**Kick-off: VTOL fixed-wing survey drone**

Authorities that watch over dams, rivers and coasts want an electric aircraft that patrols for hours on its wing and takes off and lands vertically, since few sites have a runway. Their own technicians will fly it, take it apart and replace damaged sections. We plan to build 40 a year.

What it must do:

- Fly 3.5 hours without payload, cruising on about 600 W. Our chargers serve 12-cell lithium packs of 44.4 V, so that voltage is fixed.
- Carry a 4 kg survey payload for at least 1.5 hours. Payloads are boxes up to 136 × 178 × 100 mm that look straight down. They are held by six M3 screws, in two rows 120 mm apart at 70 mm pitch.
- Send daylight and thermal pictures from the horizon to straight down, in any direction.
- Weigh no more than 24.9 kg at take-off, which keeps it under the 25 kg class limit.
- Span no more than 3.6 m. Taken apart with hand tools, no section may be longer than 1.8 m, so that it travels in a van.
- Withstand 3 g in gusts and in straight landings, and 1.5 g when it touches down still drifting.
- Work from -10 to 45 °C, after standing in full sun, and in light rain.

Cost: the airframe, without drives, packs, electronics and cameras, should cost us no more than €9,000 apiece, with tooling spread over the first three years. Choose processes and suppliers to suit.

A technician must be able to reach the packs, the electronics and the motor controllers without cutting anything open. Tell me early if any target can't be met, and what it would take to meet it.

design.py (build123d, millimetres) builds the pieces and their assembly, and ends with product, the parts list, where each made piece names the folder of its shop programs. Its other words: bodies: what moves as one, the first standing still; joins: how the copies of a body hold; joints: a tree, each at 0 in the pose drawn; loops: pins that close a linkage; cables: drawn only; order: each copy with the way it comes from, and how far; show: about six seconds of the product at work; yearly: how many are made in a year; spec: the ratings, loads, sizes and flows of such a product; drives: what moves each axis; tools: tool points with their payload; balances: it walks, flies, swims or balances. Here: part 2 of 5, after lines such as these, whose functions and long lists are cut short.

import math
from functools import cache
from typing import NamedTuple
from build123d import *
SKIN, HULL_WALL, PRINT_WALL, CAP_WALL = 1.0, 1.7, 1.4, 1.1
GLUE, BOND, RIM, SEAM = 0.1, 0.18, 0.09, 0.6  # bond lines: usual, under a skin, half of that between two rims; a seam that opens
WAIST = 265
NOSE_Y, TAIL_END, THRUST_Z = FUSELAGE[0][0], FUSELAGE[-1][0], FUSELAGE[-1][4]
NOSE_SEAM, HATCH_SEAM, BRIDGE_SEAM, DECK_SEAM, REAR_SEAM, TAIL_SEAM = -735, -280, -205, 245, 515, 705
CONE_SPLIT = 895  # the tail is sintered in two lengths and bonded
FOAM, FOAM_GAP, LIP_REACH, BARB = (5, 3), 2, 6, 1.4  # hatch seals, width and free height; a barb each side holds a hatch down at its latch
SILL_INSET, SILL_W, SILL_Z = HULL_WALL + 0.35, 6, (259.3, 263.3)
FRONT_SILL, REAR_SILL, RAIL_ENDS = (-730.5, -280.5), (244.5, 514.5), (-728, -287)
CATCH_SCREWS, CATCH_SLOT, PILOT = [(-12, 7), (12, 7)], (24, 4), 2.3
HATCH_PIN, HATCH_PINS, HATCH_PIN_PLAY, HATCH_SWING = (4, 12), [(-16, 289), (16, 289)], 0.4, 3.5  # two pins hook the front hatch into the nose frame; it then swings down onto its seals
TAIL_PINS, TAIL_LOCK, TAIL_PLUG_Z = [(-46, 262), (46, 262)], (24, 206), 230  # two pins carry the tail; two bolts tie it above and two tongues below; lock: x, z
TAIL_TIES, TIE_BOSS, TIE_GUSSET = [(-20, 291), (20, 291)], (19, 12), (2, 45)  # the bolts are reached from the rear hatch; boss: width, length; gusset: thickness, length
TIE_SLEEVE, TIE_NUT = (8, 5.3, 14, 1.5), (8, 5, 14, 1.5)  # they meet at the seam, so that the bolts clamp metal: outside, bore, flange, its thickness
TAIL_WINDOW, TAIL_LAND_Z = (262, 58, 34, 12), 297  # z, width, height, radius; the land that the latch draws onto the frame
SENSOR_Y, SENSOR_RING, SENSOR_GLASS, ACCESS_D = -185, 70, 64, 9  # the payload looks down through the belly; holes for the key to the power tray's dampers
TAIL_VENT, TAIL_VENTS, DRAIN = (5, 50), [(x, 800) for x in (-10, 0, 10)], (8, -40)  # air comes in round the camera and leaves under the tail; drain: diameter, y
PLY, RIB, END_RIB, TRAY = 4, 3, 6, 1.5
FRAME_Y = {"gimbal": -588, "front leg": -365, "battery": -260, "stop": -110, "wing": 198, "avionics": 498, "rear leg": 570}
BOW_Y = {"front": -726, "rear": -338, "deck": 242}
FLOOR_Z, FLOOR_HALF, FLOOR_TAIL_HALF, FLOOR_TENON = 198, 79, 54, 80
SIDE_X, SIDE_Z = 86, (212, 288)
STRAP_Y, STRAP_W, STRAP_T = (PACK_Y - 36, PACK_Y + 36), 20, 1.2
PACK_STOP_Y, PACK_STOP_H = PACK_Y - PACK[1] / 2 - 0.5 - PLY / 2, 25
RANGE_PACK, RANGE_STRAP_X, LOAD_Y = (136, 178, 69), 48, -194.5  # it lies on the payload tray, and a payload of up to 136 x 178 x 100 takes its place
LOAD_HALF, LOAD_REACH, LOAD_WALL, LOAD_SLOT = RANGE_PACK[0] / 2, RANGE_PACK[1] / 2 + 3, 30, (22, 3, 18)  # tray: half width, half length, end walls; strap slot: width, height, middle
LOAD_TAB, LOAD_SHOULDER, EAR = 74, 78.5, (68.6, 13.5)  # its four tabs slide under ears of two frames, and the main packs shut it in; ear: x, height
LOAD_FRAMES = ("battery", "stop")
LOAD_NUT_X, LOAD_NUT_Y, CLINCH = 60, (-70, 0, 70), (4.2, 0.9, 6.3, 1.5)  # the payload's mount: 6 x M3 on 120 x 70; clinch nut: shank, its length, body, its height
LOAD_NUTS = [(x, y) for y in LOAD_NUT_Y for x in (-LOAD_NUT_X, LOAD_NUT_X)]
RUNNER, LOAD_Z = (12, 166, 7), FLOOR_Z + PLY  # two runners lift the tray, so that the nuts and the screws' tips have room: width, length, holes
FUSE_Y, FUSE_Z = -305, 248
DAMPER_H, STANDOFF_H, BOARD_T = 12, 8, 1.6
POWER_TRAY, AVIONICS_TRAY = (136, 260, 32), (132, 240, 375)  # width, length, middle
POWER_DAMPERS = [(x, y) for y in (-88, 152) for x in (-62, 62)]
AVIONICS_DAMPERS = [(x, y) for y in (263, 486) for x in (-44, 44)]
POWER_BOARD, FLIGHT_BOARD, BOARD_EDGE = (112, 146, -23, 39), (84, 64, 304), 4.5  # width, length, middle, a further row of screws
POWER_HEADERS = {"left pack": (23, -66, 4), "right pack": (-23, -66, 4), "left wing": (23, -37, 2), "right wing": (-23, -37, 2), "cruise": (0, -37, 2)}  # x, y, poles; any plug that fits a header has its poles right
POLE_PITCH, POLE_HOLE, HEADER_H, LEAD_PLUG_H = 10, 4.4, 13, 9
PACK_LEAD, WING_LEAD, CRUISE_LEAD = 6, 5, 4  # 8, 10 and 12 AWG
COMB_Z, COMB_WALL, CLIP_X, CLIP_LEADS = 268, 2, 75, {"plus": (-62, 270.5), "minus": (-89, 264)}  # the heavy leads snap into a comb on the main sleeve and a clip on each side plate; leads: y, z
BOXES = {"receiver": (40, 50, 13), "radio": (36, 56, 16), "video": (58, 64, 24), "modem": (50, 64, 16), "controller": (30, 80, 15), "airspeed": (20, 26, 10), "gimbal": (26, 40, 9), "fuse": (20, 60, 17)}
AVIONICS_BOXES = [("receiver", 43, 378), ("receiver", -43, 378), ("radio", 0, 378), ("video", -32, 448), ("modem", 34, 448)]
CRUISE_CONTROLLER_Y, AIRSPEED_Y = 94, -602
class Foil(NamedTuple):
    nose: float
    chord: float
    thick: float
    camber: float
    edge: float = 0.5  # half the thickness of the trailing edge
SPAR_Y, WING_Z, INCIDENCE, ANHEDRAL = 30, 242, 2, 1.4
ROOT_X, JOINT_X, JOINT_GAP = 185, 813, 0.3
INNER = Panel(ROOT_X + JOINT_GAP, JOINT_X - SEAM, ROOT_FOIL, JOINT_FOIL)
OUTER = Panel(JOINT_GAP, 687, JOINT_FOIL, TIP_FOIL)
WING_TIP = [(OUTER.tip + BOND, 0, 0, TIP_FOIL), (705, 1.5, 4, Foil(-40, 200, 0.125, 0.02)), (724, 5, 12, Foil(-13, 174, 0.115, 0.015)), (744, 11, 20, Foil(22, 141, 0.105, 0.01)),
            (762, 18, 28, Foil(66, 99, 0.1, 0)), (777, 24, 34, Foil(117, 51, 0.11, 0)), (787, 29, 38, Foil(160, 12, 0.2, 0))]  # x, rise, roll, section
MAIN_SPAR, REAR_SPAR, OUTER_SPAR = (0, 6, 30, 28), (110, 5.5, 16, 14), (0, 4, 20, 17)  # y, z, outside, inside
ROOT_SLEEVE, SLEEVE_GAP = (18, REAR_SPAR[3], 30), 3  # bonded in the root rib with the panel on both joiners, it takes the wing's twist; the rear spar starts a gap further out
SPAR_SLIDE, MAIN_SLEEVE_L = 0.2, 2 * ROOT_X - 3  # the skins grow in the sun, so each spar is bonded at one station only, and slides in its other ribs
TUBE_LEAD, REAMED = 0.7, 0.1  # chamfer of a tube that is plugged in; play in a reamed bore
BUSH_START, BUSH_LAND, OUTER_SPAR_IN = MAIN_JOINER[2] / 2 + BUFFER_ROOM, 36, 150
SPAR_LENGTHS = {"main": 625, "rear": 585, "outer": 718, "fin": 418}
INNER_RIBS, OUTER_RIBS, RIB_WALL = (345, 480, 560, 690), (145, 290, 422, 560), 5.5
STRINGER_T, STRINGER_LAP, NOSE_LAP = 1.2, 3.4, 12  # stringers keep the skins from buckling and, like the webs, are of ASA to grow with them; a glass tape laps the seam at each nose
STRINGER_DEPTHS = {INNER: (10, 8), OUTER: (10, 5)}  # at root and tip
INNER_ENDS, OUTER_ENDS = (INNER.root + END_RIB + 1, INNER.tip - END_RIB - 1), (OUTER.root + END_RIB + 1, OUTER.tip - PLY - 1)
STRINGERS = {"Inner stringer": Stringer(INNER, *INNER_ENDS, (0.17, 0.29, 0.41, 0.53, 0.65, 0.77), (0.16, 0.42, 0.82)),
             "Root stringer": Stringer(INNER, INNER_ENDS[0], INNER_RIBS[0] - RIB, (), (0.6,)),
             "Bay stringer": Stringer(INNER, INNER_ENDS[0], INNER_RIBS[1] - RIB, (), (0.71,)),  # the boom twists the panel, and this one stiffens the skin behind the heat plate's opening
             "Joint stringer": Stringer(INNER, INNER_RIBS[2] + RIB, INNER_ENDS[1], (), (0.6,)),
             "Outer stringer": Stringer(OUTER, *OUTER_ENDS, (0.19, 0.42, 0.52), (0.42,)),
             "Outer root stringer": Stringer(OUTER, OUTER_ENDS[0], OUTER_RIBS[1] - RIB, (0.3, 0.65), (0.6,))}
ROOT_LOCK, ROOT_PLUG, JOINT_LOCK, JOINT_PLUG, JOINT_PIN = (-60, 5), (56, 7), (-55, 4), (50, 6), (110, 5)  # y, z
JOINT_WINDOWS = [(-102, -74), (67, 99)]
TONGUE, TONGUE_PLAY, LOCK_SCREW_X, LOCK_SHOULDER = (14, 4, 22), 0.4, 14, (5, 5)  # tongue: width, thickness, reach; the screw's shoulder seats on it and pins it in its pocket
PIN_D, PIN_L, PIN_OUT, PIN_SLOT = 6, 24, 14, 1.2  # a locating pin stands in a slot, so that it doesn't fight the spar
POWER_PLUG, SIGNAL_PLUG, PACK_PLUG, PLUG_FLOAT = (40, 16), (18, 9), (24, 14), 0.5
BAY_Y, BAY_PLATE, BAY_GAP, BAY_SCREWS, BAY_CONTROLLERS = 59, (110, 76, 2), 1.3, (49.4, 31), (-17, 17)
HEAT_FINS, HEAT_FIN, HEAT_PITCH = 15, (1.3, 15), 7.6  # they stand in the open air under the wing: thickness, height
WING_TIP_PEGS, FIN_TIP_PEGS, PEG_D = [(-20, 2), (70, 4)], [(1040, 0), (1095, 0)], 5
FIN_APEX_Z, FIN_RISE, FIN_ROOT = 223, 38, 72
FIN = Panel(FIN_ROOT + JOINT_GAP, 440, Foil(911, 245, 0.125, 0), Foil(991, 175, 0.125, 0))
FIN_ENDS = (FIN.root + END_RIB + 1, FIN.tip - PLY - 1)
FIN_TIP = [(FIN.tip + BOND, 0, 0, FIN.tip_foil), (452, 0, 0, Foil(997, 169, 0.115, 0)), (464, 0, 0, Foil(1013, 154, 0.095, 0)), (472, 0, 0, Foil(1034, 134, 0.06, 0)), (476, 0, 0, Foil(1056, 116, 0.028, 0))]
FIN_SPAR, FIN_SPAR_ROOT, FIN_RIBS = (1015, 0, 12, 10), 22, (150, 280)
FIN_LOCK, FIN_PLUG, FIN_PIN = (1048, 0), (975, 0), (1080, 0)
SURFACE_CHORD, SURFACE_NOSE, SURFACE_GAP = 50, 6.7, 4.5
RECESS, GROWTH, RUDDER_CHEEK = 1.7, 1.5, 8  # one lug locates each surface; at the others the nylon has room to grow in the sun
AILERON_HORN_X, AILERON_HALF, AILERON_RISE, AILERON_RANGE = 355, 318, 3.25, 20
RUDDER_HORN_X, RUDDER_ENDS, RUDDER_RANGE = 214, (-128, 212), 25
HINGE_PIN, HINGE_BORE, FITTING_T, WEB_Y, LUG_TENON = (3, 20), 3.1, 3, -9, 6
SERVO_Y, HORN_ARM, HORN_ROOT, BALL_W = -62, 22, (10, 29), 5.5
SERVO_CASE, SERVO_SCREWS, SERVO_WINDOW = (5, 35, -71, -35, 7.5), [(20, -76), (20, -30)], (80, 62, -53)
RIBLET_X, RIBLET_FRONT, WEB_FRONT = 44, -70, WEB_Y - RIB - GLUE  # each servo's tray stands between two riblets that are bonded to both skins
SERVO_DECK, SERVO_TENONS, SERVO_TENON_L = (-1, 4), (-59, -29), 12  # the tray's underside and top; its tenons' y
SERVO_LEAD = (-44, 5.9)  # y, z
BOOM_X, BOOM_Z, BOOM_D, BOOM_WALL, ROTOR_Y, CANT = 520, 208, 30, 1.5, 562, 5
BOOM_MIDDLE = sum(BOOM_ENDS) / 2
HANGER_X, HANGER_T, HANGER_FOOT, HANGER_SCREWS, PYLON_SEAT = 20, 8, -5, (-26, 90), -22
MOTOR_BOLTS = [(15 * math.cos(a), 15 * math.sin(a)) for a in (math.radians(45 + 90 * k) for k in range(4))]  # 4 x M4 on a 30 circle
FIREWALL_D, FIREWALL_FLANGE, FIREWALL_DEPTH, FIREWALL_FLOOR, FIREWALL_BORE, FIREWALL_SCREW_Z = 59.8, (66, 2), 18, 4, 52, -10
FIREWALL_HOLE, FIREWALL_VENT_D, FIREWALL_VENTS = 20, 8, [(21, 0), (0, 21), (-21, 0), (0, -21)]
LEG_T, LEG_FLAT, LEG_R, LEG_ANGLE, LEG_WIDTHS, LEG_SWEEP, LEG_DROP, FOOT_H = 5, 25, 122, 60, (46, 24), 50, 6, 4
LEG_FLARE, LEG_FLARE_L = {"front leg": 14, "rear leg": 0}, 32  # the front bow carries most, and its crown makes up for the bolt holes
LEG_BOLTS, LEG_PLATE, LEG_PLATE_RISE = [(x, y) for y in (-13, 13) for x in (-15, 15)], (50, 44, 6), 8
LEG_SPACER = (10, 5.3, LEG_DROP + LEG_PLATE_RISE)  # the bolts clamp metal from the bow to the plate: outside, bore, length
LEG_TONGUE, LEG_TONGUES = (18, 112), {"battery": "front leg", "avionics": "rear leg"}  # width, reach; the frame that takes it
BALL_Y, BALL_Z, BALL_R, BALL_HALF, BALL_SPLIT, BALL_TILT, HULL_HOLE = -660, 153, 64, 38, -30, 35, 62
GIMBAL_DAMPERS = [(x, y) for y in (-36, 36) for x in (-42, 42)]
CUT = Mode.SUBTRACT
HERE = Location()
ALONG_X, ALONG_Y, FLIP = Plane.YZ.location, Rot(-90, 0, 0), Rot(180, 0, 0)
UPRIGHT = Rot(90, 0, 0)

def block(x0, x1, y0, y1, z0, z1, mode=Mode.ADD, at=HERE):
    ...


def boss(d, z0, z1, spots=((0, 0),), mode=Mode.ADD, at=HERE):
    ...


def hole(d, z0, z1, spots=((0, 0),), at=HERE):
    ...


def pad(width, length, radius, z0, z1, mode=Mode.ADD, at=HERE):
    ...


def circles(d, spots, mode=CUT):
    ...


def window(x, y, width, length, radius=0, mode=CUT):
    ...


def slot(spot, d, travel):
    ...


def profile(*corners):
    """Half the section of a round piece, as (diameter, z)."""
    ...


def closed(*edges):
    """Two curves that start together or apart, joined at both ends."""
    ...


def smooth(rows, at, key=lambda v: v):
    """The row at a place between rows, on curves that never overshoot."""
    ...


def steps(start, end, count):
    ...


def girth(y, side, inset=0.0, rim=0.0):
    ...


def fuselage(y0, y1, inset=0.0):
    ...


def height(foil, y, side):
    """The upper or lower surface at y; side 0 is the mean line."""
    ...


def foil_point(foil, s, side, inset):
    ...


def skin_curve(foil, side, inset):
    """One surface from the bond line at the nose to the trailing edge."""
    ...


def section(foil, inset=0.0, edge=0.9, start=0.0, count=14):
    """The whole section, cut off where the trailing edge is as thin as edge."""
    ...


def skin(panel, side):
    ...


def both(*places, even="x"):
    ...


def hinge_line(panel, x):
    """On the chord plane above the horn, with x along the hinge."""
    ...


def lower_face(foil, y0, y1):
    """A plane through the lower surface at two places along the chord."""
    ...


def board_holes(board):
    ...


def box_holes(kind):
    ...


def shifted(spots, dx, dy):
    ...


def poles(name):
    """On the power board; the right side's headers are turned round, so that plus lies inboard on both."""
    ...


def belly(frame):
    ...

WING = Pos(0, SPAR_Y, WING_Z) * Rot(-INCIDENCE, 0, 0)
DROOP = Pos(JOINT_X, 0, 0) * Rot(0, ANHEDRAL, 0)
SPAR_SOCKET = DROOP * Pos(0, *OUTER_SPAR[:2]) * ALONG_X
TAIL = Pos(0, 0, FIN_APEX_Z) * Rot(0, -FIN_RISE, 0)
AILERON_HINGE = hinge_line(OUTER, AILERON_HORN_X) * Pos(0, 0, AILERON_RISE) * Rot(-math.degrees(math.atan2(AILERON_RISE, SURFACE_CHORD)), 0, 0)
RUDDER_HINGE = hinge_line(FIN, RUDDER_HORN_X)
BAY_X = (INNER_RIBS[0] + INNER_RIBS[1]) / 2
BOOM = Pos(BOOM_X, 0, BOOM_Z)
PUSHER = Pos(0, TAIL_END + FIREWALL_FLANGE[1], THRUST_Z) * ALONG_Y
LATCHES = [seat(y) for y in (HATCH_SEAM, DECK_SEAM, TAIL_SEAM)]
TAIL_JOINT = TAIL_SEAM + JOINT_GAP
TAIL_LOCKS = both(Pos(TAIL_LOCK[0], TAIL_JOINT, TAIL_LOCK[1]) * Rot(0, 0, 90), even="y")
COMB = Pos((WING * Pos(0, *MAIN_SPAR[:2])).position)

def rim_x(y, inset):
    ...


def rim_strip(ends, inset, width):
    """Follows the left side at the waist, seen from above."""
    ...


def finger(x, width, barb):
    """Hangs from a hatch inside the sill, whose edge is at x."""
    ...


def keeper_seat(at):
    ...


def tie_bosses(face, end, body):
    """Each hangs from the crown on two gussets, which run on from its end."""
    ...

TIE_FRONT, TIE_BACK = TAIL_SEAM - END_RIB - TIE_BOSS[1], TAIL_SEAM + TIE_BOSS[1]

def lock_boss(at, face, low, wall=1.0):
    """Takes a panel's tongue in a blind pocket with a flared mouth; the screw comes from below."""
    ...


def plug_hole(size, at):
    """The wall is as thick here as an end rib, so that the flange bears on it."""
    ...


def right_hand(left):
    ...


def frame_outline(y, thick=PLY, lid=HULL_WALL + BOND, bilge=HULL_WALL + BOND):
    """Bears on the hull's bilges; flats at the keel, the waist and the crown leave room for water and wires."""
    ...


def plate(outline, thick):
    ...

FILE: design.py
def bow(name):
    y = BOW_Y[name]
    with BuildSketch() as outline:
        add(frame_outline(y))
        add(Face(closed(*(girth(y, side, HULL_WALL + 13) for side in (1, -1)))), mode=CUT)
        if name == "deck":
            window(0, WAIST - 109, 400, 200)
        else:
            window(0, SILL_Z[1] + FOAM_GAP + PLY + GLUE - 100, 400, 200)
            corners = finger(rim_x(y - PLY / 2, SILL_INSET + SILL_W), 7, name == "rear")
            for way in (1, -1):
                Polygon(*((way * x, z) for x, z in corners[::way]), align=None)
        if name == "front":
            circles(4 * HATCH_PIN[0], HATCH_PINS, Mode.ADD)
            circles(HATCH_PIN[0] + GLUE, HATCH_PINS)
    return plate(outline.sketch, PLY)


@cache
def make_front_sill():
    return plate(rim_strip(FRONT_SILL, SILL_INSET, SILL_W), PLY)


@cache
def make_rear_sill():
    return plate(rim_strip(REAR_SILL, SILL_INSET, SILL_W), PLY)


@cache
def make_hatch_rail():
    return plate(rim_strip(RAIL_ENDS, SILL_INSET, SILL_W - BARB - 0.3), PLY)


@cache
def make_front_bow():
    return bow("front")


@cache
def make_rear_bow():
    return bow("rear")


@cache
def make_deck_bow():
    return bow("deck")


@cache
def make_floor():
    front, end = PACK_STOP_Y + PLY / 2 + GLUE, FRAME_Y["avionics"] + PLY / 2
    edge = [(FLOOR_TENON / 2, front - PLY - GLUE), (FLOOR_TENON / 2, front), (FLOOR_HALF, front), (FLOOR_HALF, FRAME_Y["wing"] + 40), (FLOOR_TAIL_HALF, end - 40), (FLOOR_TAIL_HALF, end)]
    with BuildSketch() as outline:
        Polygon(*edge, *((-x, y) for x, y in edge[::-1]), align=None)
        circles(3.4, POWER_DAMPERS + AVIONICS_DAMPERS)
        for x in (-FLOOR_HALF, FLOOR_HALF):
            for y in STRAP_Y:
                window(x, y, 8, STRAP_W + 2)
        window(0, SENSOR_Y, 110, 124, 12)
        for y, length, width in ((-304, 64, 48), (-44, 100, 44), (100, 156, 44), (258, 84, 26), (352, 84, 44), (444, 76, 28)):
            for x in (-width / 2 - 7, width / 2 + 7):
                window(x, y, width, length, 12)
    return plate(outline.sketch, PLY)


@cache
def make_side_plate():
    y0, y1 = FRAME_Y["front leg"] + PLY / 2 + GLUE, FRAME_Y["wing"] + PLY / 2
    with BuildSketch() as outline:
        window((y0 + y1) / 2, sum(SIDE_Z) / 2, y1 - y0, SIDE_Z[1] - SIDE_Z[0], mode=Mode.ADD)
        for y, z, d, _ in (MAIN_SPAR, REAR_SPAR):
            centre = (WING * Pos(0, y, z)).position
            circles(d + 2 * GLUE, [(centre.Y, centre.Z)])
        for y, length in ((FUSE_Y, 32), (-218, 56), (-152, 56), (-55, 84), (88, 56), (174, 24)):
            window(y, sum(SIDE_Z) / 2, length, 48, 11)
        circles(3.4, [(FUSE_Y + y, FUSE_Z) for _, y in box_holes("fuse")])
    return plate(outline.sketch, PLY)


@cache
def make_pack_stop():
    """A low frame that carries the floor's front edge and holds the packs back."""
    with BuildSketch() as outline:
        add(frame_outline(PACK_STOP_Y))
        window(0, FLOOR_Z + PACK_STOP_H + 100, 400, 200)
        window(0, FLOOR_Z - PLY / 2, FLOOR_TENON + 2 * GLUE, PLY + 2 * GLUE)
        for x in (-26, 26):
            window(x, FLOOR_Z - 15, 40, 10, 4.5)
    return plate(outline.sketch, PLY)


@cache
def make_gimbal_shelf():
    front, end = NOSE_SEAM - BALL_Y, FRAME_Y["gimbal"] + PLY / 2 - BALL_Y
    edge = [(28, front), (28, front + PLY + GLUE), (52, front + PLY + GLUE), (80, end)]
    with BuildSketch() as outline:
        Polygon(*edge, *((-x, y) for x, y in edge[::-1]), align=None)
        Circle(36, mode=CUT)
        circles(3.4, GIMBAL_DAMPERS + [(x, AIRSPEED_Y - BALL_Y) for _, x in box_holes("airspeed")])
    return plate(outline.sketch, PLY)


def tray_outline(tray, board, dampers, boxes):
    with BuildSketch() as outline:
        window(0, tray[2], *tray[:2], 8, Mode.ADD)
        circles(3.4, dampers + [spot for kind, x, y in boxes for spot in shifted(box_holes(kind), x, y)])
        circles(4.2, shifted(board_holes(board), 0, board[2]))
        window(0, board[2], board[0] - 26, board[1] - 22, 8)
    return outline.sketch


@cache
def make_power_tray():
    with BuildSketch() as outline:
        add(tray_outline(POWER_TRAY, POWER_BOARD, POWER_DAMPERS, [("controller", 0, CRUISE_CONTROLLER_Y)]))
        for x in (-42, 42):
            window(x, CRUISE_CONTROLLER_Y + 4, 42, 86, 8)
        window(0, POWER_DAMPERS[-1][1] - 2, 96, 10, 4)
    return plate(outline.sketch, TRAY)


@cache
def make_avionics_tray():
    with BuildSketch() as outline:
        add(tray_outline(AVIONICS_TRAY, FLIGHT_BOARD, AVIONICS_DAMPERS, AVIONICS_BOXES))
        for kind, x, y in AVIONICS_BOXES:
            window(x, y, BOXES[kind][0] - 10, BOXES[kind][1] - 24, 6)
        for x in (-52, 52):
            window(x, FLIGHT_BOARD[2] + 4, 14, 70, 6)
        window(0, AVIONICS_DAMPERS[0][1] + 5, 56, 14, 6)
    return plate(outline.sketch, TRAY)


BEND_R = TRAY


def payload_tray_base():
    """The flat between the two bends, about the tray's middle."""
    flat = LOAD_REACH - TRAY - BEND_R
    edge = [(LOAD_HALF, -flat)]
    for y in (FRAME_Y[name] - LOAD_Y for name in LOAD_FRAMES):
        front, back = y - PLY / 2 - 0.2, y + PLY / 2
        edge += [(LOAD_HALF, front - 12), (LOAD_SHOULDER, front - 8), (LOAD_SHOULDER, front), (LOAD_TAB, front), (LOAD_TAB, back - 1), (LOAD_TAB - 1, back), (LOAD_HALF, back)]
    edge.append((LOAD_HALF, flat))
    with BuildSketch() as outline:
        Polygon(*edge, *((-x, y) for x, y in edge[::-1]), align=None)
        window(0, SENSOR_Y - LOAD_Y, 96, 110, 16)
        window(0, -63, 96, 18, 8)
    return outline.sketch


@cache
def make_payload_tray():
    width, high, middle = LOAD_SLOT
    with BuildPart() as tray:
        with BuildSketch(Plane.YZ):
            window(0, LOAD_WALL, 2 * LOAD_REACH, 2 * LOAD_WALL, BEND_R + TRAY, Mode.ADD)
            window(0, LOAD_WALL, 2 * (LOAD_REACH - TRAY), 2 * (LOAD_WALL - TRAY), BEND_R)
            window(0, 2 * LOAD_WALL, 4 * LOAD_REACH, 2 * LOAD_WALL)
            window(0, 0, 2 * (LOAD_REACH - TRAY - BEND_R), LOAD_WALL)
        extrude(amount=LOAD_HALF, both=True)
        extrude(payload_tray_base(), TRAY)
        hole(CLINCH[0], 0, TRAY, LOAD_NUTS)
        for x in (-RANGE_STRAP_X, RANGE_STRAP_X):
            pad(width, high, 1, -LOAD_REACH, LOAD_REACH, CUT, Pos(x, 0, middle) * UPRIGHT)
    return tray.part


@cache
def make_tray_runner():
    width, length, room = RUNNER
    with BuildSketch() as outline:
        SlotOverall(length, width, rotation=90)
        circles(room, [(0, y) for y in LOAD_NUT_Y])
    return plate(outline.sketch, PLY)


def keyhole(spot, d, way):
    """A lead snaps into it from above (1) or below (-1)."""
    circles(d, [spot])
    window(spot[0], spot[1] + 10 * way, 0.75 * d, 20)


@cache
def make_lead_comb():
    """Its saddle is bonded on the main sleeve, about its axis."""
    rise = COMB_Z - COMB.position.Z
    half = poles("left wing")[1][0] + 6
    with BuildPart() as comb:
        with BuildSketch(Plane.XZ):
            window(0, rise - 1, 2 * half, 10, mode=Mode.ADD)
            for name, d in (("left wing", WING_LEAD), ("right wing", WING_LEAD), ("cruise", CRUISE_LEAD)):
                for x, _ in poles(name):
                    keyhole((x, rise), d, 1)
        extrude(amount=3, both=True)
        boss(MAIN_SPAR[2] + 2 * COMB_WALL, -half, half, at=ALONG_X)
        block(-half, half, -MAIN_SPAR[2], MAIN_SPAR[2], -MAIN_SPAR[2], COMB_WALL, CUT)
        hole(MAIN_SPAR[2] + 2 * GLUE, -half, half, at=ALONG_X)
    return comb.part


def lead_clip():
    """Bonded inside the left side plate, over its window."""
    (front, low), (back, _) = CLIP_LEADS["minus"], CLIP_LEADS["plus"]
    face, top = SIDE_X - PLY / 2 - GLUE, SIDE_Z[1] - 2
    with BuildPart() as clip:
        with BuildSketch(Plane.YZ.offset(CLIP_X)):
            window((front + back) / 2, low + 4.5, back - front + 14, 18, 2, Mode.ADD)
            for spot in CLIP_LEADS.values():
                keyhole(spot, PACK_LEAD, -1)
        extrude(amount=1.5, both=True)
        block(CLIP_X - 1.5, face, front - 4, back + 4, top - 10.5, top - 8)
        block(face - 2, face, front - 4, back + 4, top - 10.5, top)
    return clip.part


@cache
def make_lead_clip_left():
    return lead_clip()


@cache
def make_lead_clip_right():
    return right_hand(make_lead_clip_left())


def board(size, pins=()):
    with BuildPart() as bare:
        pad(*size[:2], 3, 0, BOARD_T)
        hole(3.2, 0, BOARD_T, board_holes(size))
        if pins:
            hole(POLE_HOLE, 0, BOARD_T, pins)
    return bare.part


@cache
def make_power_board():
    return board(POWER_BOARD, [spot for name in POWER_HEADERS for spot in poles(name)])


@cache
def make_flight_computer():
    return board(FLIGHT_BOARD)


# Legs; their z = 0 is the top of the crown

def leg_run(leg):
    """The straight length after the bend, down to the floor of the foot's pocket."""
    angle = math.radians(LEG_ANGLE)
    return (belly(leg) - LEG_DROP - FOOT_H - LEG_T / 2 - (LEG_R + LEG_T / 2) * (1 - math.cos(angle))) / math.sin(angle)


LEG_ARC = math.radians(LEG_ANGLE) * (LEG_R + LEG_T / 2)
LEG_TAB, LEG_BOLT_HOLE = 14, 5.5


def leg_plan(leg, s):
    """The blank's middle line and width at s beyond the flat of the crown."""
    share = min(s / (LEG_ARC + leg_run(leg) - LEG_TAB), 1)
    return LEG_SWEEP * share * (leg == "rear leg"), LEG_WIDTHS[0] + (LEG_WIDTHS[1] - LEG_WIDTHS[0]) * share + LEG_FLARE[leg] * max(1 - s / LEG_FLARE_L, 0)


def leg_place(leg, s):
    turn = LEG_ANGLE * min(s / LEG_ARC, 1)
    return Pos(LEG_FLAT, leg_plan(leg, s)[0], -LEG_R - LEG_T) * Rot(0, turn, 0) * Pos(max(s - LEG_ARC, 0), 0, LEG_R + LEG_T / 2)


def leg_bow(leg):
    end, crown = LEG_ARC + leg_run(leg), leg_plan(leg, 0)[1]
    cut = lambda s: leg_place(leg, s) * ALONG_X * Wire.make_rect(leg_plan(leg, s)[1], LEG_T)
    with BuildPart() as bow_piece:
        block(0, LEG_FLAT, -crown / 2, crown / 2, -LEG_T, 0)
        add(Solid.make_loft([cut(s) for s in steps(0, LEG_FLARE_L, 3)]))
        add(Solid.make_loft([cut(s) for s in steps(LEG_FLARE_L, LEG_ARC, 6)]))
        add(Solid.make_loft([cut(s) for s in (LEG_ARC, end - LEG_TAB, end)], ruled=True))
        mirror(about=Plane.YZ)
        hole(LEG_BOLT_HOLE, -LEG_T - 1, 1, LEG_BOLTS)
    return bow_piece.part


@cache
def make_front_leg():
    return leg_bow("front leg")


@cache
def make_rear_leg():
    return leg_bow("rear leg")


@cache
def make_foot():
    with BuildPart() as foot:
        pad(16, 46, 7, 0, 3.5)
        pad(14, 28, 3, 3, 9.5, at=Pos(-1.5, 0))
        block(-20, 0, -LEG_WIDTHS[1] / 2 - GLUE, LEG_WIDTHS[1] / 2 + GLUE, -LEG_T / 2 - GLUE, LEG_T / 2 + GLUE, CUT, Pos(0, 0, FOOT_H) * Rot(0, LEG_ANGLE, 0))
    return foot.part


def leg_saddle(leg):
    y, crown = FRAME_Y[leg], belly(leg) - LEG_DROP
    with BuildPart() as saddle:
        pad(2 * LEG_FLAT, leg_plan(leg, 0)[1] + 4, 8, 0, 20)
        add(Pos(0, -y, -crown) * fuselage(y - 50, y + 50, -GLUE), mode=CUT)
        hole(LEG_SPACER[0] + 2 * GLUE, -1, 20, LEG_BOLTS)
    return saddle.part


@cache
def make_front_saddle():
    return leg_saddle("front leg")


@cache
def make_rear_saddle():
    return leg_saddle("rear leg")


@cache
def make_leg_plate():
    """Its tongue goes through the next frame and takes the moment of a landing with drift."""
    width, reach = LEG_TONGUE
    edge = [(LEG_PLATE[0] / 2 - 5, 0), (LEG_PLATE[0] / 2 - 5, LEG_PLATE[1] / 2), (width / 2, 60), (width / 2, reach - 1), (width / 2 - 1, reach)]
    with BuildSketch() as outline:
        RectangleRounded(*LEG_PLATE[:2], 5)
        Polygon(*edge, *((-x, y) for x, y in edge[::-1]), align=None)
        circles(5, LEG_BOLTS)
        Circle(8, mode=CUT)
    return plate(outline.sketch, LEG_PLATE[2])


# Tail

@cache
def make_tail_boom():
    front, (width, thick, _) = TAIL_SEAM + 0.15, TONGUE
    with BuildPart() as boom:
        add(fuselage(front, CONE_SPLIT))
        add(fuselage(CONE_SPLIT - 5, CONE_SPLIT + 10, PRINT_WALL + 0.15))
        add(fuselage(front + 3, CONE_SPLIT - 7, PRINT_WALL), mode=CUT)
        add(fuselage(CONE_SPLIT - 9, CONE_SPLIT + 11, 3), mode=CUT)
        boss(PIN_D + 6, -front - 12, -TAIL_SEAM, TAIL_PINS, at=UPRIGHT)
        pad(24, 10, 3, -front - 1, -TAIL_SEAM, at=UPRIGHT * Pos(0, TAIL_LAND_Z))
        for x, z in TAIL_PINS:
            out = Vector(x, 0, z - THRUST_Z).normalized()
            with BuildSketch(Plane((x, front, z), out, out.cross(Vector(0, 1, 0)))) as gusset:
                Polygon((3, 1), (34, 1), (34, 70), (3, 11), align=None)
            add(extrude(gusset.sketch, 1.5, both=True, mode=Mode.PRIVATE) & fuselage(front, CONE_SPLIT, 0.6))
        for spot in TAIL_VENTS:
            pad(*TAIL_VENT, 2.4, 170, 205, CUT, Pos(*spot))
        hole(PIN_D + 2 * GLUE, -TAIL_JOINT + PIN_OUT - PIN_L, -TAIL_SEAM, TAIL_PINS, UPRIGHT)
        for at in TAIL_LOCKS:
            add(at * Pos(0, -15, -30) * Solid.make_box(JOINT_GAP + END_RIB, 30, 37) & fuselage(front, CONE_SPLIT, 0.6))
            block(-JOINT_GAP, 1, -width / 2 - 3, width / 2 + 3, -thick / 2 - 3, thick / 2 + 3, at=at)
            block(-1, 8, -width / 2 - BOND, width / 2 + BOND, -thick / 2 - BOND, thick / 2 + BOND, CUT, at)
        pad(*TAIL_WINDOW[1:], -front - 3.5, -front + 1, CUT, UPRIGHT * Pos(0, TAIL_WINDOW[0]))
        plug_hole(POWER_PLUG, Pos(0, TAIL_JOINT, TAIL_PLUG_Z) * Rot(0, 0, -90))
        keeper_seat(LATCHES[2])
        add(tie_bosses(front + 1, TIE_BACK, fuselage(front, CONE_SPLIT, 0.6)))
        hole(TIE_NUT[0] + 2 * GLUE, -TIE_BACK, -TAIL_SEAM, TAIL_TIES, UPRIGHT)
    return boom.part


@cache
def make_tail_cone():
    def stub(inset, end):
        return Solid.make_loft([Plane.YZ.offset(x) * section(FIN.at(x), inset, 1.2) for x in (38 + inset, end)], ruled=True)
    def either(solid):
        return [TAIL * solid, (TAIL * solid).mirror(Plane.YZ)]
    face, (spar_y, _, spar_d, _) = FIN_ROOT - JOINT_GAP, FIN_SPAR
    with BuildPart() as cone:
        add(fuselage(CONE_SPLIT + BOND, TAIL_END))
        add(either(stub(0, face)))
        add(fuselage(CONE_SPLIT - 1, spar_y - 1.5, PRINT_WALL), mode=CUT)
        add(fuselage(spar_y + 1.5, TAIL_END - FIREWALL_DEPTH - 2, PRINT_WALL), mode=CUT)
        for at in both(TAIL, even="z"):
            add(at * stub(PRINT_WALL, face - 3), mode=CUT)
        pad(30, 40, 10, -spar_y - 2, -spar_y + 2, CUT, UPRIGHT * Pos(0, 262))
        for at in both(TAIL, even="z"):
            boss(spar_d + 5, FIN_SPAR_ROOT - 3, face - 1, [(spar_y, 0)], at=at * ALONG_X)
            bore, spar = spar_d + REAMED, at * Pos(0, spar_y) * ALONG_X
            add(spar * Solid.revolve(profile((0, FIN_SPAR_ROOT - 4), (5, FIN_SPAR_ROOT - 4), (5, FIN_SPAR_ROOT - 0.5), (bore + 0.8, FIN_SPAR_ROOT - 0.5), (bore + 0.8, FIN_SPAR_ROOT + 5), (bore, FIN_SPAR_ROOT + 5),
                                             (bore, face - 0.6), (bore + 1.8, FIN_ROOT), (0, FIN_ROOT)), 360, Axis.Z), mode=CUT)
            boss(PIN_D + 5, face - 15, face - 1, [FIN_PIN], at=at * ALONG_X)
            pad(PIN_D + 0.3 + PIN_SLOT, PIN_D + 0.3, PIN_D / 2, face - 16, FIN_ROOT, CUT, at * ALONG_X * Pos(*FIN_PIN))
            plug_hole(SIGNAL_PLUG, at * Pos(FIN_ROOT, *FIN_PLUG))
        for at in both(TAIL * Pos(FIN_ROOT, *FIN_LOCK), even="y"):
            lock_boss(at, -JOINT_GAP, height(FIN.root_foil, FIN_LOCK[0], -1) + 0.5)
        hole(FIREWALL_D + 0.2, -FIREWALL_DEPTH - 6, 0, at=PUSHER)
        for at in FIREWALL_SCREWS:
            add(at * Solid.revolve(profile((0, -6), (3.4, -6), (3.4, -1.65), (6.72, 0), (6.72, 3), (0, 3)), 360, Axis.Z), mode=CUT)
    return cone.part


FIREWALL_SCREWS = [PUSHER * Rot(0, 0, 90 * k) * Pos(FIREWALL_FLANGE[0] / 2, 0, FIREWALL_SCREW_Z) * ALONG_X for k in range(4)]


@cache
def make_firewall():
    flange_d, flange_t = FIREWALL_FLANGE
    with BuildPart() as firewall:
        revolve(profile((0, 0), (flange_d, 0), (flange_d, -flange_t), (FIREWALL_D, -flange_t), (FIREWALL_D, 0.5 - FIREWALL_DEPTH), (FIREWALL_D - 1, -FIREWALL_DEPTH),
                        (FIREWALL_BORE, -FIREWALL_DEPTH), (FIREWALL_BORE, -FIREWALL_FLOOR), (0, -FIREWALL_FLOOR)))
        hole(FIREWALL_HOLE, -FIREWALL_FLOOR, 0)
        hole(4.5, -FIREWALL_FLOOR, 0, MOTOR_BOLTS)
        hole(FIREWALL_VENT_D, -FIREWALL_FLOOR, 0, FIREWALL_VENTS)
        for at in FIREWALL_SCREWS:
            hole(3, -9, 0, at=PUSHER.inverse() * at)
    return firewall.part


# Skins, in their panel's coordinates

def surface_openings(hinge, ends, servo):
    """The cut-out for a control surface and, on the underside, the servo's window."""
    with BuildSketch() as openings:
        window(sum(ends) / 2, 30 - SURFACE_GAP, ends[1] - ends[0] + 4, 60, 3.5, Mode.ADD)
        if servo:
            window(0, SERVO_WINDOW[2], SERVO_WINDOW[0] + 1.6, SERVO_WINDOW[1] + 3, 5, Mode.ADD)
    return hinge * openings.sketch

def inner_openings():
    with BuildSketch() as openings:
        window(BAY_X, BAY_Y, BAY_PLATE[0] + 2 * BAY_GAP, BAY_PLATE[1] + 2 * BAY_GAP, 3.2, Mode.ADD)
        window(BOOM_X, BOOM_MIDDLE - SPAR_Y - 6, 22, 44, 8, Mode.ADD)
        circles(10.5, [(BOOM_X + x, y) for x in (-HANGER_X, HANGER_X) for y in HANGER_SCREWS], Mode.ADD)
        circles(10, [((DROOP * Pos(-LOCK_SCREW_X, 0, -14)).position.X, JOINT_LOCK[0])], Mode.ADD)
    return openings.sketch


def outer_openings(side):
    return surface_openings(hinge_line(OUTER, AILERON_HORN_X), (-AILERON_HALF, AILERON_HALF), side < 0)


def fin_openings(side):
    return surface_openings(RUDDER_HINGE, RUDDER_ENDS, side < 0)


def trimmed_skin(panel, side, openings=None):
    with BuildPart() as sheet:
        add(skin(panel, side))
        if openings:
            extrude(openings, 50, both=True, mode=CUT)
    return sheet.part


@cache
def make_inner_top_skin_left():
    return trimmed_skin(INNER, 1)


@cache
def make_inner_top_skin_right():
    return right_hand(make_inner_top_skin_left())


@cache
def make_inner_bottom_skin_left():
    return trimmed_skin(INNER, -1, inner_openings())


@cache
def make_inner_bottom_skin_right():
    return right_hand(make_inner_bottom_skin_left())


@cache
def make_outer_top_skin_left():
    return trimmed_skin(OUTER, 1, outer_openings(1))


@cache
def make_outer_top_skin_right():
    return right_hand(make_outer_top_skin_left())


@cache
def make_outer_bottom_skin_left():
    return trimmed_skin(OUTER, -1, outer_openings(-1))


@cache
def make_outer_bottom_skin_right():
    return right_hand(make_outer_bottom_skin_left())


@cache
def make_fin_top_skin_left():
    return trimmed_skin(FIN, 1, fin_openings(1))


@cache
def make_fin_top_skin_right():
    return right_hand(make_fin_top_skin_left())


@cache
def make_fin_bottom_skin_left():
    return trimmed_skin(FIN, -1, fin_openings(-1))


@cache
def make_fin_bottom_skin_right():
    return right_hand(make_fin_bottom_skin_left())


def nose_tape(panel, ends):
    """Laid in epoxy across the seam, between the end ribs."""
    def cut(foil):
        curves = [skin_curve(foil, side, inset).trim_to_length(0, NOSE_LAP) for side, inset in ((1, SKIN + BOND), (1, SKIN + BOND + 0.3), (-1, SKIN + BOND + 0.3), (-1, SKIN + BOND))]
        return Wire([edge for k, (a, b) in enumerate(zip(curves, curves[1:] + curves[:1]), 1) for edge in (a, Edge.make_line(a @ (k % 2), b @ (k % 2)))])
    with BuildPart() as tape:
        add(Solid.make_loft([Plane.YZ.offset(x) * cut(panel.at(x)) for x in ends], ruled=True))
    return tape.part


@cache
def make_inner_tape_left():
    return nose_tape(INNER, INNER_ENDS)


@cache
def make_inner_tape_right():
    return right_hand(make_inner_tape_left())


@cache
def make_outer_tape_left():
    return nose_tape(OUTER, OUTER_ENDS)


@cache
def make_outer_tape_right():
    return right_hand(make_outer_tape_left())


@cache
def make_fin_tape():
    return nose_tape(FIN, FIN_ENDS)


# Stringers and ribs

def stringer_lines(stringer):
    return [(share, 1) for share in stringer.above] + [(share, -1) for share in stringer.below]


def stringer_seat(panel, x, share, side):
    """Where a stringer meets the skin in the section at x, and its way inward."""
    spot, deeper = (foil_point(panel.at(x), math.sqrt(share), side, SKIN + BOND + depth) for depth in (0, 1))
    return spot, deeper - spot


def stringer_places(name):
    """In its panel, with x along it and y away from the skin."""
    stringer, places = STRINGERS[name], []
    for line in stringer_lines(stringer):
        (a, inward), (b, _) = (stringer_seat(stringer.panel, x, *line) for x in (stringer.start, stringer.end))
        a, b = Vector(stringer.start, a.X, a.Y), Vector(stringer.end, b.X, b.Y)
        places.append(Plane((a + b) / 2, b - a, (b - a).cross(Vector(0, inward.X, inward.Y))).location)
    return places


def stringer_strip(name):
    """Cut back where it lies in a rib's notch, or passes a hanger or a servo."""
    panel, start, end, *_ = STRINGERS[name]
    middle, (root, tip) = (start + end) / 2, STRINGER_DEPTHS[panel]
    depth = lambda x: root + (tip - root) * (x - panel.root) / (panel.tip - panel.root)
    laps = [(x, RIB) for x in (INNER_RIBS if panel is INNER else OUTER_RIBS)]
    laps += [(BOOM_X + x, HANGER_T) for x in (-HANGER_X, HANGER_X)] if panel is INNER else [(AILERON_HORN_X, 2 * RIBLET_X)]
    with BuildSketch() as outline:
        Polygon((start - middle, 0), (end - middle, 0), (end - middle, depth(end)), (start - middle, depth(start)), align=None)
        for x, width in laps:
            if start < x < end:
                window(x - middle, STRINGER_LAP + root, width + 2, 2 * root)
    return plate(outline.sketch, STRINGER_T)


@cache
def make_inner_stringer():
    return stringer_strip("Inner stringer")


@cache
def make_root_stringer():
    return stringer_strip("Root stringer")


@cache
def make_bay_stringer():
    return stringer_strip("Bay stringer")


@cache
def make_joint_stringer():
    return stringer_strip("Joint stringer")


@cache
def make_outer_stringer():
    return stringer_strip("Outer stringer")


@cache
def make_outer_root_stringer():
    return stringer_strip("Outer root stringer")


def rib_window(foil, ends, wall):
    with BuildSketch() as opening:
        Polygon(*((y, height(foil, y, side) - side * wall) for side in (-1, 1) for y in ends[::-side]), align=None)
        fillet(opening.vertices(), min(0.4 * opening.edges().sort_by(SortBy.LENGTH)[0].length, 8))
    return opening.sketch


def rib(panel, x, thick, spars=(), windows=(), hinge=None, lock=None, plug=None, pins=(), takes=False, bonded=()):
    """A rib inside the skins at x; with a hinge it ends at the web ahead of the control surface. One that takes the next panel gives its tongue and pin room."""
    foil = panel.at(x + thick / 2)
    notches = [stringer_seat(panel, x, *line) for stringer in STRINGERS.values() if stringer.panel is panel and stringer.start < x < stringer.end for line in stringer_lines(stringer)]
    with BuildSketch() as outline:
        add(Face(section(foil, SKIN + BOND, 3, math.sqrt(NOSE_LAP / foil.chord) if thick == RIB else 0.09)))
        if hinge:
            web = Plane(hinge * Pos(0, WEB_Y - RIB - 0.03) * UPRIGHT)
            ends = [(min(Axis((x + dx, 0, z), (0, 1, 0)).intersect(web).Y for dx in (-thick / 2, thick / 2)), z) for z in (-40, 40)]
            Polygon(ends[0], (ends[0][0] + 200, -40), (ends[1][0] + 200, 40), ends[1], align=None, mode=CUT)
        for ends in windows:
            add(rib_window(foil, ends, RIB_WALL + STRINGER_LAP / 2 * bool(notches)), mode=CUT)
        for spot, inward in notches:
            with Locations(Pos(spot) * Rot(0, 0, math.degrees(math.atan2(inward.Y, inward.X)))):
                Rectangle(2 * (STRINGER_LAP + GLUE), STRINGER_T + 3 * GLUE, mode=CUT)
        for y, z, d, _ in spars:
            circles(d + SPAR_SLIDE + GLUE * takes, [(y, z)])
        for y, z, d, _ in bonded:
            circles(d + 1.5 * GLUE, [(y, z)])
        if lock:
            window(*lock, *(size + (2 * TONGUE_PLAY + 0.4 if takes else 3 * GLUE) for size in TONGUE[:2]))
        if plug:
            window(*plug[0], plug[1][0] + 2 * GLUE, plug[1][1] + 2 * GLUE)
        for spot, d in pins:
            slot(spot, d + 1.5 * GLUE, PIN_SLOT) if takes else circles(d + 1.5 * GLUE, [spot])
    return plate(outline.sketch, thick)


@cache
def make_root_rib():
    return rib(INNER, INNER.root + END_RIB / 2, END_RIB, [MAIN_SPAR], [(-135, -80), (128, 180)], lock=ROOT_LOCK, plug=(ROOT_PLUG, POWER_PLUG), bonded=[(*REAR_SPAR[:2], *ROOT_SLEEVE[:2])])


def inner_rib(k):
    """Only the two beside the boom are bonded to the spars."""
    foil, spars = INNER.at(INNER_RIBS[k]), (MAIN_SPAR, REAR_SPAR)
    windows = [(round(foil.nose) + 28, -26), (34, 84), (126, round(foil.nose + foil.chord) - 70)]
    return rib(INNER, INNER_RIBS[k], RIB, windows=windows, bonded=spars) if k in (1, 2) else rib(INNER, INNER_RIBS[k], RIB, spars, windows)


@cache
def make_inner_rib_a():
    return inner_rib(0)


@cache
def make_inner_rib_b():
    return inner_rib(1)


@cache
def make_inner_rib_c():
    return inner_rib(2)


@cache
def make_inner_rib_d():
    return inner_rib(3)


@cache
def make_joint_rib():
    return rib(INNER, INNER.tip - END_RIB / 2, END_RIB, [MAIN_SPAR], JOINT_WINDOWS, lock=JOINT_LOCK, plug=(JOINT_PLUG, SIGNAL_PLUG), pins=[(JOINT_PIN, PIN_D)], takes=True)


@cache
def make_outer_root_rib():
    return rib(OUTER, OUTER.root + END_RIB / 2, END_RIB, windows=JOINT_WINDOWS, lock=JOINT_LOCK, plug=(JOINT_PLUG, SIGNAL_PLUG), pins=[(JOINT_PIN, PIN_D)], bonded=[OUTER_SPAR])


def outer_rib(k):
    foil = OUTER.at(OUTER_RIBS[k])
    return rib(OUTER, OUTER_RIBS[k], RIB, [OUTER_SPAR], [(round(foil.nose) + 22, -19), (20, round(foil.nose + foil.chord) - 84)], AILERON_HINGE)


@cache
def make_outer_rib_a():
    return outer_rib(0)


@cache
def make_outer_rib_b():
    return outer_rib(1)


@cache
def make_outer_rib_c():
    return outer_rib(2)


@cache
def make_outer_rib_d():
    return outer_rib(3)


@cache
def make_tip_rib():
    return rib(OUTER, OUTER.tip - PLY / 2, PLY, windows=[(-8, 56)], pins=[(spot, PEG_D) for spot in WING_TIP_PEGS])


@cache
def make_fin_root_rib():
    return rib(FIN, FIN.root + END_RIB / 2, END_RIB, lock=FIN_LOCK, plug=(FIN_PLUG, SIGNAL_PLUG), pins=[(FIN_PIN, PIN_D)], bonded=[FIN_SPAR])


@cache
def make_fin_rib_a():
    return rib(FIN, FIN_RIBS[0], RIB, [FIN_SPAR], [(950, 1001), (1029, 1076)], RUDDER_HINGE)


@cache
def make_fin_rib_b():
    return rib(FIN, FIN_RIBS[1], RIB, [FIN_SPAR], [(976, 1001), (1029, 1076)], RUDDER_HINGE)


@cache
def make_fin_tip_rib():
    return rib(FIN, FIN.tip - PLY / 2, PLY, [FIN_SPAR], [(1052, 1083)], pins=[(spot, PEG_D) for spot in FIN_TIP_PEGS])


AILERON_LUGS, RUDDER_LUGS = (-AILERON_HALF, 0, AILERON_HALF), (RUDDER_ENDS[0] + RUDDER_CHEEK, RUDDER_ENDS[1])


def skin_reach(panel, hinge, x, y, side):
    """From a hinge's plane to the bond line under the upper or lower skin."""
    z = 0
    for _ in range(3):
        p = (hinge * Pos(x, y, z)).position
        z += height(panel.at(p.X), p.Y, side) - p.Z - side * (SKIN + BOND)
    return side * z


def web(panel, hinge, lugs):
    """Bonded to both skins, it closes a panel ahead of its control surface and carries the hinge lugs."""
    faces = (WEB_Y, WEB_Y - RIB)
    ends = [way * (max(way * (x - (hinge * Pos(0, y, z)).position.X) / Plane(hinge).x_dir.X for y in faces for z in (-8, 8)) + 0.03) for x, way in ((panel.root + END_RIB, 1), (panel.tip - PLY, -1))]
    with BuildSketch() as outline:
        Polygon(*((x, side * min(skin_reach(panel, hinge, x, y, side) for y in faces)) for side in (-1, 1) for x in steps(*ends, 4)[::-side]), align=None)
        for x in lugs:
            window(x, 0, FITTING_T + 2 * GLUE, LUG_TENON + 2 * GLUE)
    return plate(outline.sketch, RIB)


@cache
def make_aileron_web():
    return web(OUTER, AILERON_HINGE, AILERON_LUGS)


@cache
def make_fin_web():
    return web(FIN, RUDDER_HINGE, RUDDER_LUGS)


def tip(rows, hollow_to, pegs, vent, spars=()):
    def cut(x, inset):
        rise, roll, *foil = smooth([(*row[:3], *row[3]) for row in rows], x)
        return Pos(x, 0, rise) * Rot(0, -roll, 0) * ALONG_X * section(Foil(*foil), inset, start=0.16 if inset else 0)
    root = rows[0][0]
    with BuildPart() as cap:
        add(Solid.make_loft([cut(x, 0) for x in steps(root, rows[-1][0], 10)]))
        add(Solid.make_loft([cut(x, CAP_WALL) for x in steps(root + 2, hollow_to, 7)]), mode=CUT)
        pad(*vent[1:], 3, root - 1, root + 3, CUT, ALONG_X * Pos(*vent[0]))
        boss(PEG_D, root - PLY, root + 1, pegs, at=ALONG_X)
        for y, z, d, _ in spars:  # in frost the skins draw back from the spar's end
            hole(d + 1, root - 1, root + 3, [(y, z)], ALONG_X)
    return cap.part


@cache
def make_wing_tip_left():
    return tip(WING_TIP, 748, WING_TIP_PEGS, ((24, 4), 62, 12))


@cache
def make_wing_tip_right():
    return right_hand(make_wing_tip_left())


@cache
def make_fin_tip():
    return tip(FIN_TIP, 464, FIN_TIP_PEGS, ((1067, 0), 30, 8), [FIN_SPAR])


# Joints between the panels

@cache
def make_tongue():
    width, thick, reach = TONGUE
    heel = JOINT_GAP + END_RIB + GLUE
    with BuildSketch() as outline:
        Polygon((-reach, 1 - width / 2), (1 - reach, -width / 2), (heel, -width / 2), (heel, -width / 2 - 5), (heel + 4, -width / 2 - 5), (heel + 4, width / 2 + 5),
                (heel, width / 2 + 5), (heel, width / 2), (1 - reach, width / 2), (-reach, width / 2 - 1), align=None)
        circles(4, [(-LOCK_SCREW_X, 0)])
    return plate(outline.sketch, thick)


@cache
def make_lock_block():
    with BuildPart() as lock:
        lock_boss(HERE, -JOINT_GAP - END_RIB - GLUE, -11, 0)
    return lock.part


@cache
def make_spar_bush():
    """Bonded in the main spar at two lands, with its flange on the spar's end."""
    end, land, bore = INNER.root + SPAR_LENGTHS["main"], MAIN_SPAR[3] - 2 * GLUE, OUTER_SPAR[2] + REAMED
    with BuildPart() as bush:
        for d, x0, x1 in ((land, BUSH_START, BUSH_START + BUSH_LAND), (land, end - BUSH_LAND, end), (MAIN_SPAR[2] - 0.4, end, end + 1.2)):
            boss(d, x0, x1, [MAIN_SPAR[:2]], at=ALONG_X)
        boss(bore + 3, BUSH_START + BUSH_LAND - 2 - JOINT_X, -BUSH_LAND, at=SPAR_SOCKET)
        revolve(SPAR_SOCKET * profile((0, -200), (bore, -200), (bore, -1.2), (bore + 2.4, 0), (0, 0)), Axis(SPAR_SOCKET), mode=CUT)
    return bush.part


def hanger_outline():
    """Ties both spars together over the boom."""
    (y0, z0, d0, _), (y1, z1, d1, _) = MAIN_SPAR, REAR_SPAR
    with BuildSketch() as outline:
        Polygon((HANGER_SCREWS[0] - 6, HANGER_FOOT), (y1, HANGER_FOOT), (y1, z1 + 10.5), (y0, z0 + 15), (HANGER_SCREWS[0] - 6, 11), align=None)
        circles(d0 + 6, [(y0, z0)], Mode.ADD)
        circles(d1 + 5, [(y1, z1)], Mode.ADD)
        fillet([v for v in outline.vertices() if math.isclose(math.hypot(v.X - y0, v.Y - z0), d0 / 2 + 3)], 4)
        window(52, 6.5, 58, 16, 6)
        circles(d0 + GLUE, [(y0, z0)])
        circles(d1 + GLUE, [(y1, z1)])
    return outline.sketch


HANGER_THREAD, HANGER_DRILL = 10, 13


def blind(d, depth, at):
    """A drilled hole, down from the plane at, that ends in the drill's point."""
    revolve(at * profile((0, 1), (d, 1), (d, -depth), (0, -depth - 0.3 * d)), Axis(at), mode=CUT)


@cache
def make_boom_hanger():
    with BuildPart() as hanger:
        extrude(hanger_outline(), HANGER_T / 2, dir=(0, 0, 1), both=True)
        for y in HANGER_SCREWS:
            blind(3.3, HANGER_DRILL, Pos(y, HANGER_FOOT) * UPRIGHT)
            hole(4, -HANGER_THREAD, 1, at=Pos(y, HANGER_FOOT) * UPRIGHT)
    return hanger.part


BAY_HOLES = [(i * BAY_SCREWS[0], j * BAY_SCREWS[1]) for i in (-1, 1) for j in (-1, 1)]
BAY_CONTROLLER_HOLES = [(x, y) for y in BAY_CONTROLLERS for _, x in box_holes("controller")]


def heat_plate_section():
    """A stock heat sink profile, seen along its fins."""
    (width, _, base), (fin, high) = BAY_PLATE, HEAT_FIN
    middles = [(k - (HEAT_FINS - 1) / 2) * HEAT_PITCH for k in range(HEAT_FINS)]
    return [(-width / 2, 0), *(corner for x in middles for corner in ((x - fin / 2, 0), (x - fin / 2, -high), (x + fin / 2, -high), (x + fin / 2, 0))), (width / 2, 0), (width / 2, base), (-width / 2, base)]


@cache
def make_heat_plate():
    with BuildPart() as sink:
        with BuildSketch(Plane.XZ):
            Polygon(*heat_plate_section(), align=None)
        extrude(amount=BAY_PLATE[1] / 2, both=True)
        hole(3.4, 0, BAY_PLATE[2], BAY_HOLES + BAY_CONTROLLER_HOLES)
    return sink.part


@cache
def make_bay_cleat():
    """Between its bosses it leaves the leads the whole opening."""
    wall, inner = (INNER_RIBS[1] - INNER_RIBS[0] - RIB) / 2 - GLUE, BAY_SCREWS[0] - 4.5
    with BuildPart() as cleat:
        block(BAY_PLATE[0] / 2 + 1, wall, -BAY_PLATE[1] / 2 + 2, BAY_PLATE[1] / 2 - 2, 0.8, 3.5)
        for y in (-BAY_SCREWS[1], BAY_SCREWS[1]):
            block(inner, inner + 9, y - 5, y + 5, 0, 9)
            block(inner + 9, wall, y - 5, y + 5, 0.8, 9)
        hole(PILOT, -1, 10, BAY_HOLES[2:])
    return cleat.part


# Control surfaces and their drives

def surface_section(wall=0.0):
    edge = 0.5
    slope = math.asin((SURFACE_NOSE - edge) / SURFACE_CHORD)
    r = SURFACE_NOSE - wall
    tail = (r / math.cos(slope) - edge) / math.tan(slope)
    with BuildSketch() as outline:
        with BuildLine():
            shoulder = (r * math.sin(slope), r * math.cos(slope))
            ThreePointArc(shoulder, (-r, 0), (shoulder[0], -shoulder[1]))
            Polyline((shoulder[0], -shoulder[1]), (tail, -edge), (tail, edge), shoulder)
        make_face()
    return outline.sketch


def control_surface(x0, x1):
    """Its second end is free: the lug there stands off, and the pin slides in it."""
    with BuildPart() as surface:
        extrude(Plane.YZ.offset(x0) * surface_section(), x1 - x0, dir=(1, 0, 0))
        extrude(Plane.YZ.offset(x0 + 22) * surface_section(0.9), x1 - x0 - 44, dir=(1, 0, 0), mode=CUT)
        block(x1 - RECESS - GROWTH, x1 + 1, -10, 7, -10, 10, CUT)
        for end, way in ((x0, 1), (x1, -1)):
            hole(HINGE_PIN[0] + GLUE, *sorted((end, end + way * 23)), at=ALONG_X)
            hole(6, *sorted((end, end + way * 23)), [(12, 0)], ALONG_X)
    return surface.part


@cache
def make_aileron_half():
    """From the horn outward; the other half is the same piece turned over."""
    with BuildPart() as half:
        add(control_surface(GLUE / 2, AILERON_HALF))
        block(0, RECESS, -10, HORN_ROOT[0] - GLUE, -10, 10, CUT)
        block(0, FITTING_T / 2 + GLUE, -10, HORN_ROOT[1] + GLUE, -10, 10, CUT)
    return half.part


@cache
def make_ruddervator():
    with BuildPart() as rudder:
        add(control_surface(*RUDDER_ENDS))
        block(RUDDER_LUGS[0] - RECESS, RUDDER_LUGS[0] + RECESS, -10, 7, -10, 10, CUT)
        extrude(Plane.YZ * surface_section(0.45), 4, dir=(1, 0, 0), both=True)
        hole(6, -5, 5, [(0, 0)], ALONG_X)
        block(-FITTING_T / 2 - GLUE, FITTING_T / 2 + GLUE, HORN_ROOT[0] - GLUE, HORN_ROOT[1] + GLUE, -10, 10, CUT)
    return rudder.part


@cache
def make_hinge_lug():
    with BuildSketch() as outline:
        half, shoulder = LUG_TENON / 2, WEB_Y + GLUE
        Polygon((0, 4.5), (shoulder, 4.5), (shoulder, half), (WEB_Y - RIB, half), (WEB_Y - RIB, -half), (shoulder, -half), (shoulder, -4.5), (0, -4.5), align=None)
        Circle(4.5)
        Circle(HINGE_BORE / 2, mode=CUT)
    return plate(outline.sketch, FITTING_T)


@cache
def make_horn():
    y0, y1 = HORN_ROOT
    with BuildSketch() as outline:
        Polygon((y0, 7.5), (y0, -8), (-3, 3 - HORN_ARM), (2.7, -3.3 - HORN_ARM), (y1, -4.5), (y1, 5), align=None)
        circles(9, [(0, -HORN_ARM)], Mode.ADD)
        circles(3, [(0, -HORN_ARM)])
    return plate(outline.sketch, FITTING_T)


@cache
def make_servo_tray():
    """Its tenons lead the servo's torque into two riblets, and so into both skins."""
    x0, x1, y0, y1, half = SERVO_CASE
    wide, shoulder, (under, top) = x1 + 4, RIBLET_X - RIB / 2 - GLUE, SERVO_DECK
    with BuildPart() as tray:
        block(-shoulder, shoulder, RIBLET_FRONT, WEB_FRONT, under, top)
        block(-wide, wide, y0 - 9.5, WEB_FRONT, under, top)
        for y in SERVO_TENONS:
            block(-RIBLET_X - RIB / 2, RIBLET_X + RIB / 2, y - SERVO_TENON_L / 2, y + SERVO_TENON_L / 2, under, top)
        block(-x1, x1 + 0.3, y0 - 0.3, y1 + 0.3, -2, 5, CUT)
        block(-x1, x0 + 6, y1, WEB_FRONT - 4, -2, 5, CUT)
        block(-shoulder, shoulder, WEB_FRONT - 2.5, WEB_FRONT, -3.5, 0)
        boss(8, 0, 6, SERVO_SCREWS)
        hole(PILOT, -2, 7, SERVO_SCREWS)
    return tray.part


def riblet(panel, hinge, x):
    """Stands square to the hinge line beside a servo, bonded to both skins and the web."""
    under, top = SERVO_DECK
    edge = lambda side: Edge.make_spline([(y, side * min(skin_reach(panel, hinge, x + dx, y, side) for dx in (-RIB / 2, RIB / 2)), 0) for y in steps(RIBLET_FRONT, WEB_FRONT, 4)])
    with BuildSketch() as outline:
        add(Face(closed(edge(-1), edge(1))))
        for y in SERVO_TENONS:
            window(y, (under + top) / 2, SERVO_TENON_L + 2 * GLUE, top - under + 2 * GLUE)
        if x < 0:
            window(*SERVO_LEAD, 9, 3.4, 1.5)
    return plate(outline.sketch, RIB)


@cache
def make_aileron_riblet_a():
    return riblet(OUTER, AILERON_HINGE, -RIBLET_X)


@cache
def make_aileron_riblet_b():
    return riblet(OUTER, AILERON_HINGE, RIBLET_X)


@cache
def make_fin_riblet_a():
    return riblet(FIN, RUDDER_HINGE, -RIBLET_X)


@cache
def make_fin_riblet_b():
    return riblet(FIN, RUDDER_HINGE, RIBLET_X)


def servo_cover(panel, horn_x, hinge):
    """Lies flush in the lower skin, with a blister over the servo's arm; its screws hold the servo too."""
    width, length, y = SERVO_WINDOW
    middle = hinge_line(panel, horn_x).position.Y + y
    flush = hinge.inverse() * Pos(horn_x, 0) * lower_face(panel.at(horn_x), middle - length / 2, middle + length / 2)
    rise = Plane(flush).y_dir
    lie = Pos(0, y, flush.position.Z) * Rot(math.degrees(math.atan2(rise.Z, rise.Y)), 0, 0)
    with BuildPart() as cover:
        with BuildSketch(Plane.YZ.offset(-13)):
            Polygon((y - length / 2 + 0.5, 0), (y - length / 2 + 0.5, -18), (SERVO_Y - 15, -HORN_ARM - 7), (y + length / 2 - 1, -HORN_ARM - 7), (y + length / 2 - 1, 0), align=None)
        extrude(amount=19)
        block(-width, width, -length, length, 0.6, 30, CUT, lie)
        pad(width, length, 4.5, 0, 1.2, at=lie)
        with BuildSketch(Plane.YZ.offset(-11.8)):
            Polygon((y - length / 2 + 3, 0), (y - length / 2 + 3, -20), (SERVO_Y - 14.2, -HORN_ARM - 5.8), (0, -HORN_ARM - 5.8), (0, 0), align=None)
        extrude(amount=16.6, mode=CUT)
        for spot in SERVO_SCREWS:
            boss(8.4, flush.position.Z + (spot[1] - y) * rise.Z / rise.Y + 0.6, -3, [spot])
        hole(3.2, -30, 0, SERVO_SCREWS)
        hole(6, -30, -8, SERVO_SCREWS)
    return cover.part


@cache
def make_aileron_servo_cover():
    return servo_cover(OUTER, AILERON_HORN_X, AILERON_HINGE)


@cache
def make_fin_servo_cover():
    return servo_cover(FIN, RUDDER_HORN_X, RUDDER_HINGE)



BOOM_IN_WING = WING.inverse() * BOOM
PYLON_SCREWS = [(BOOM_X + x, y) for x in (-HANGER_X, HANGER_X) for y in HANGER_SCREWS]
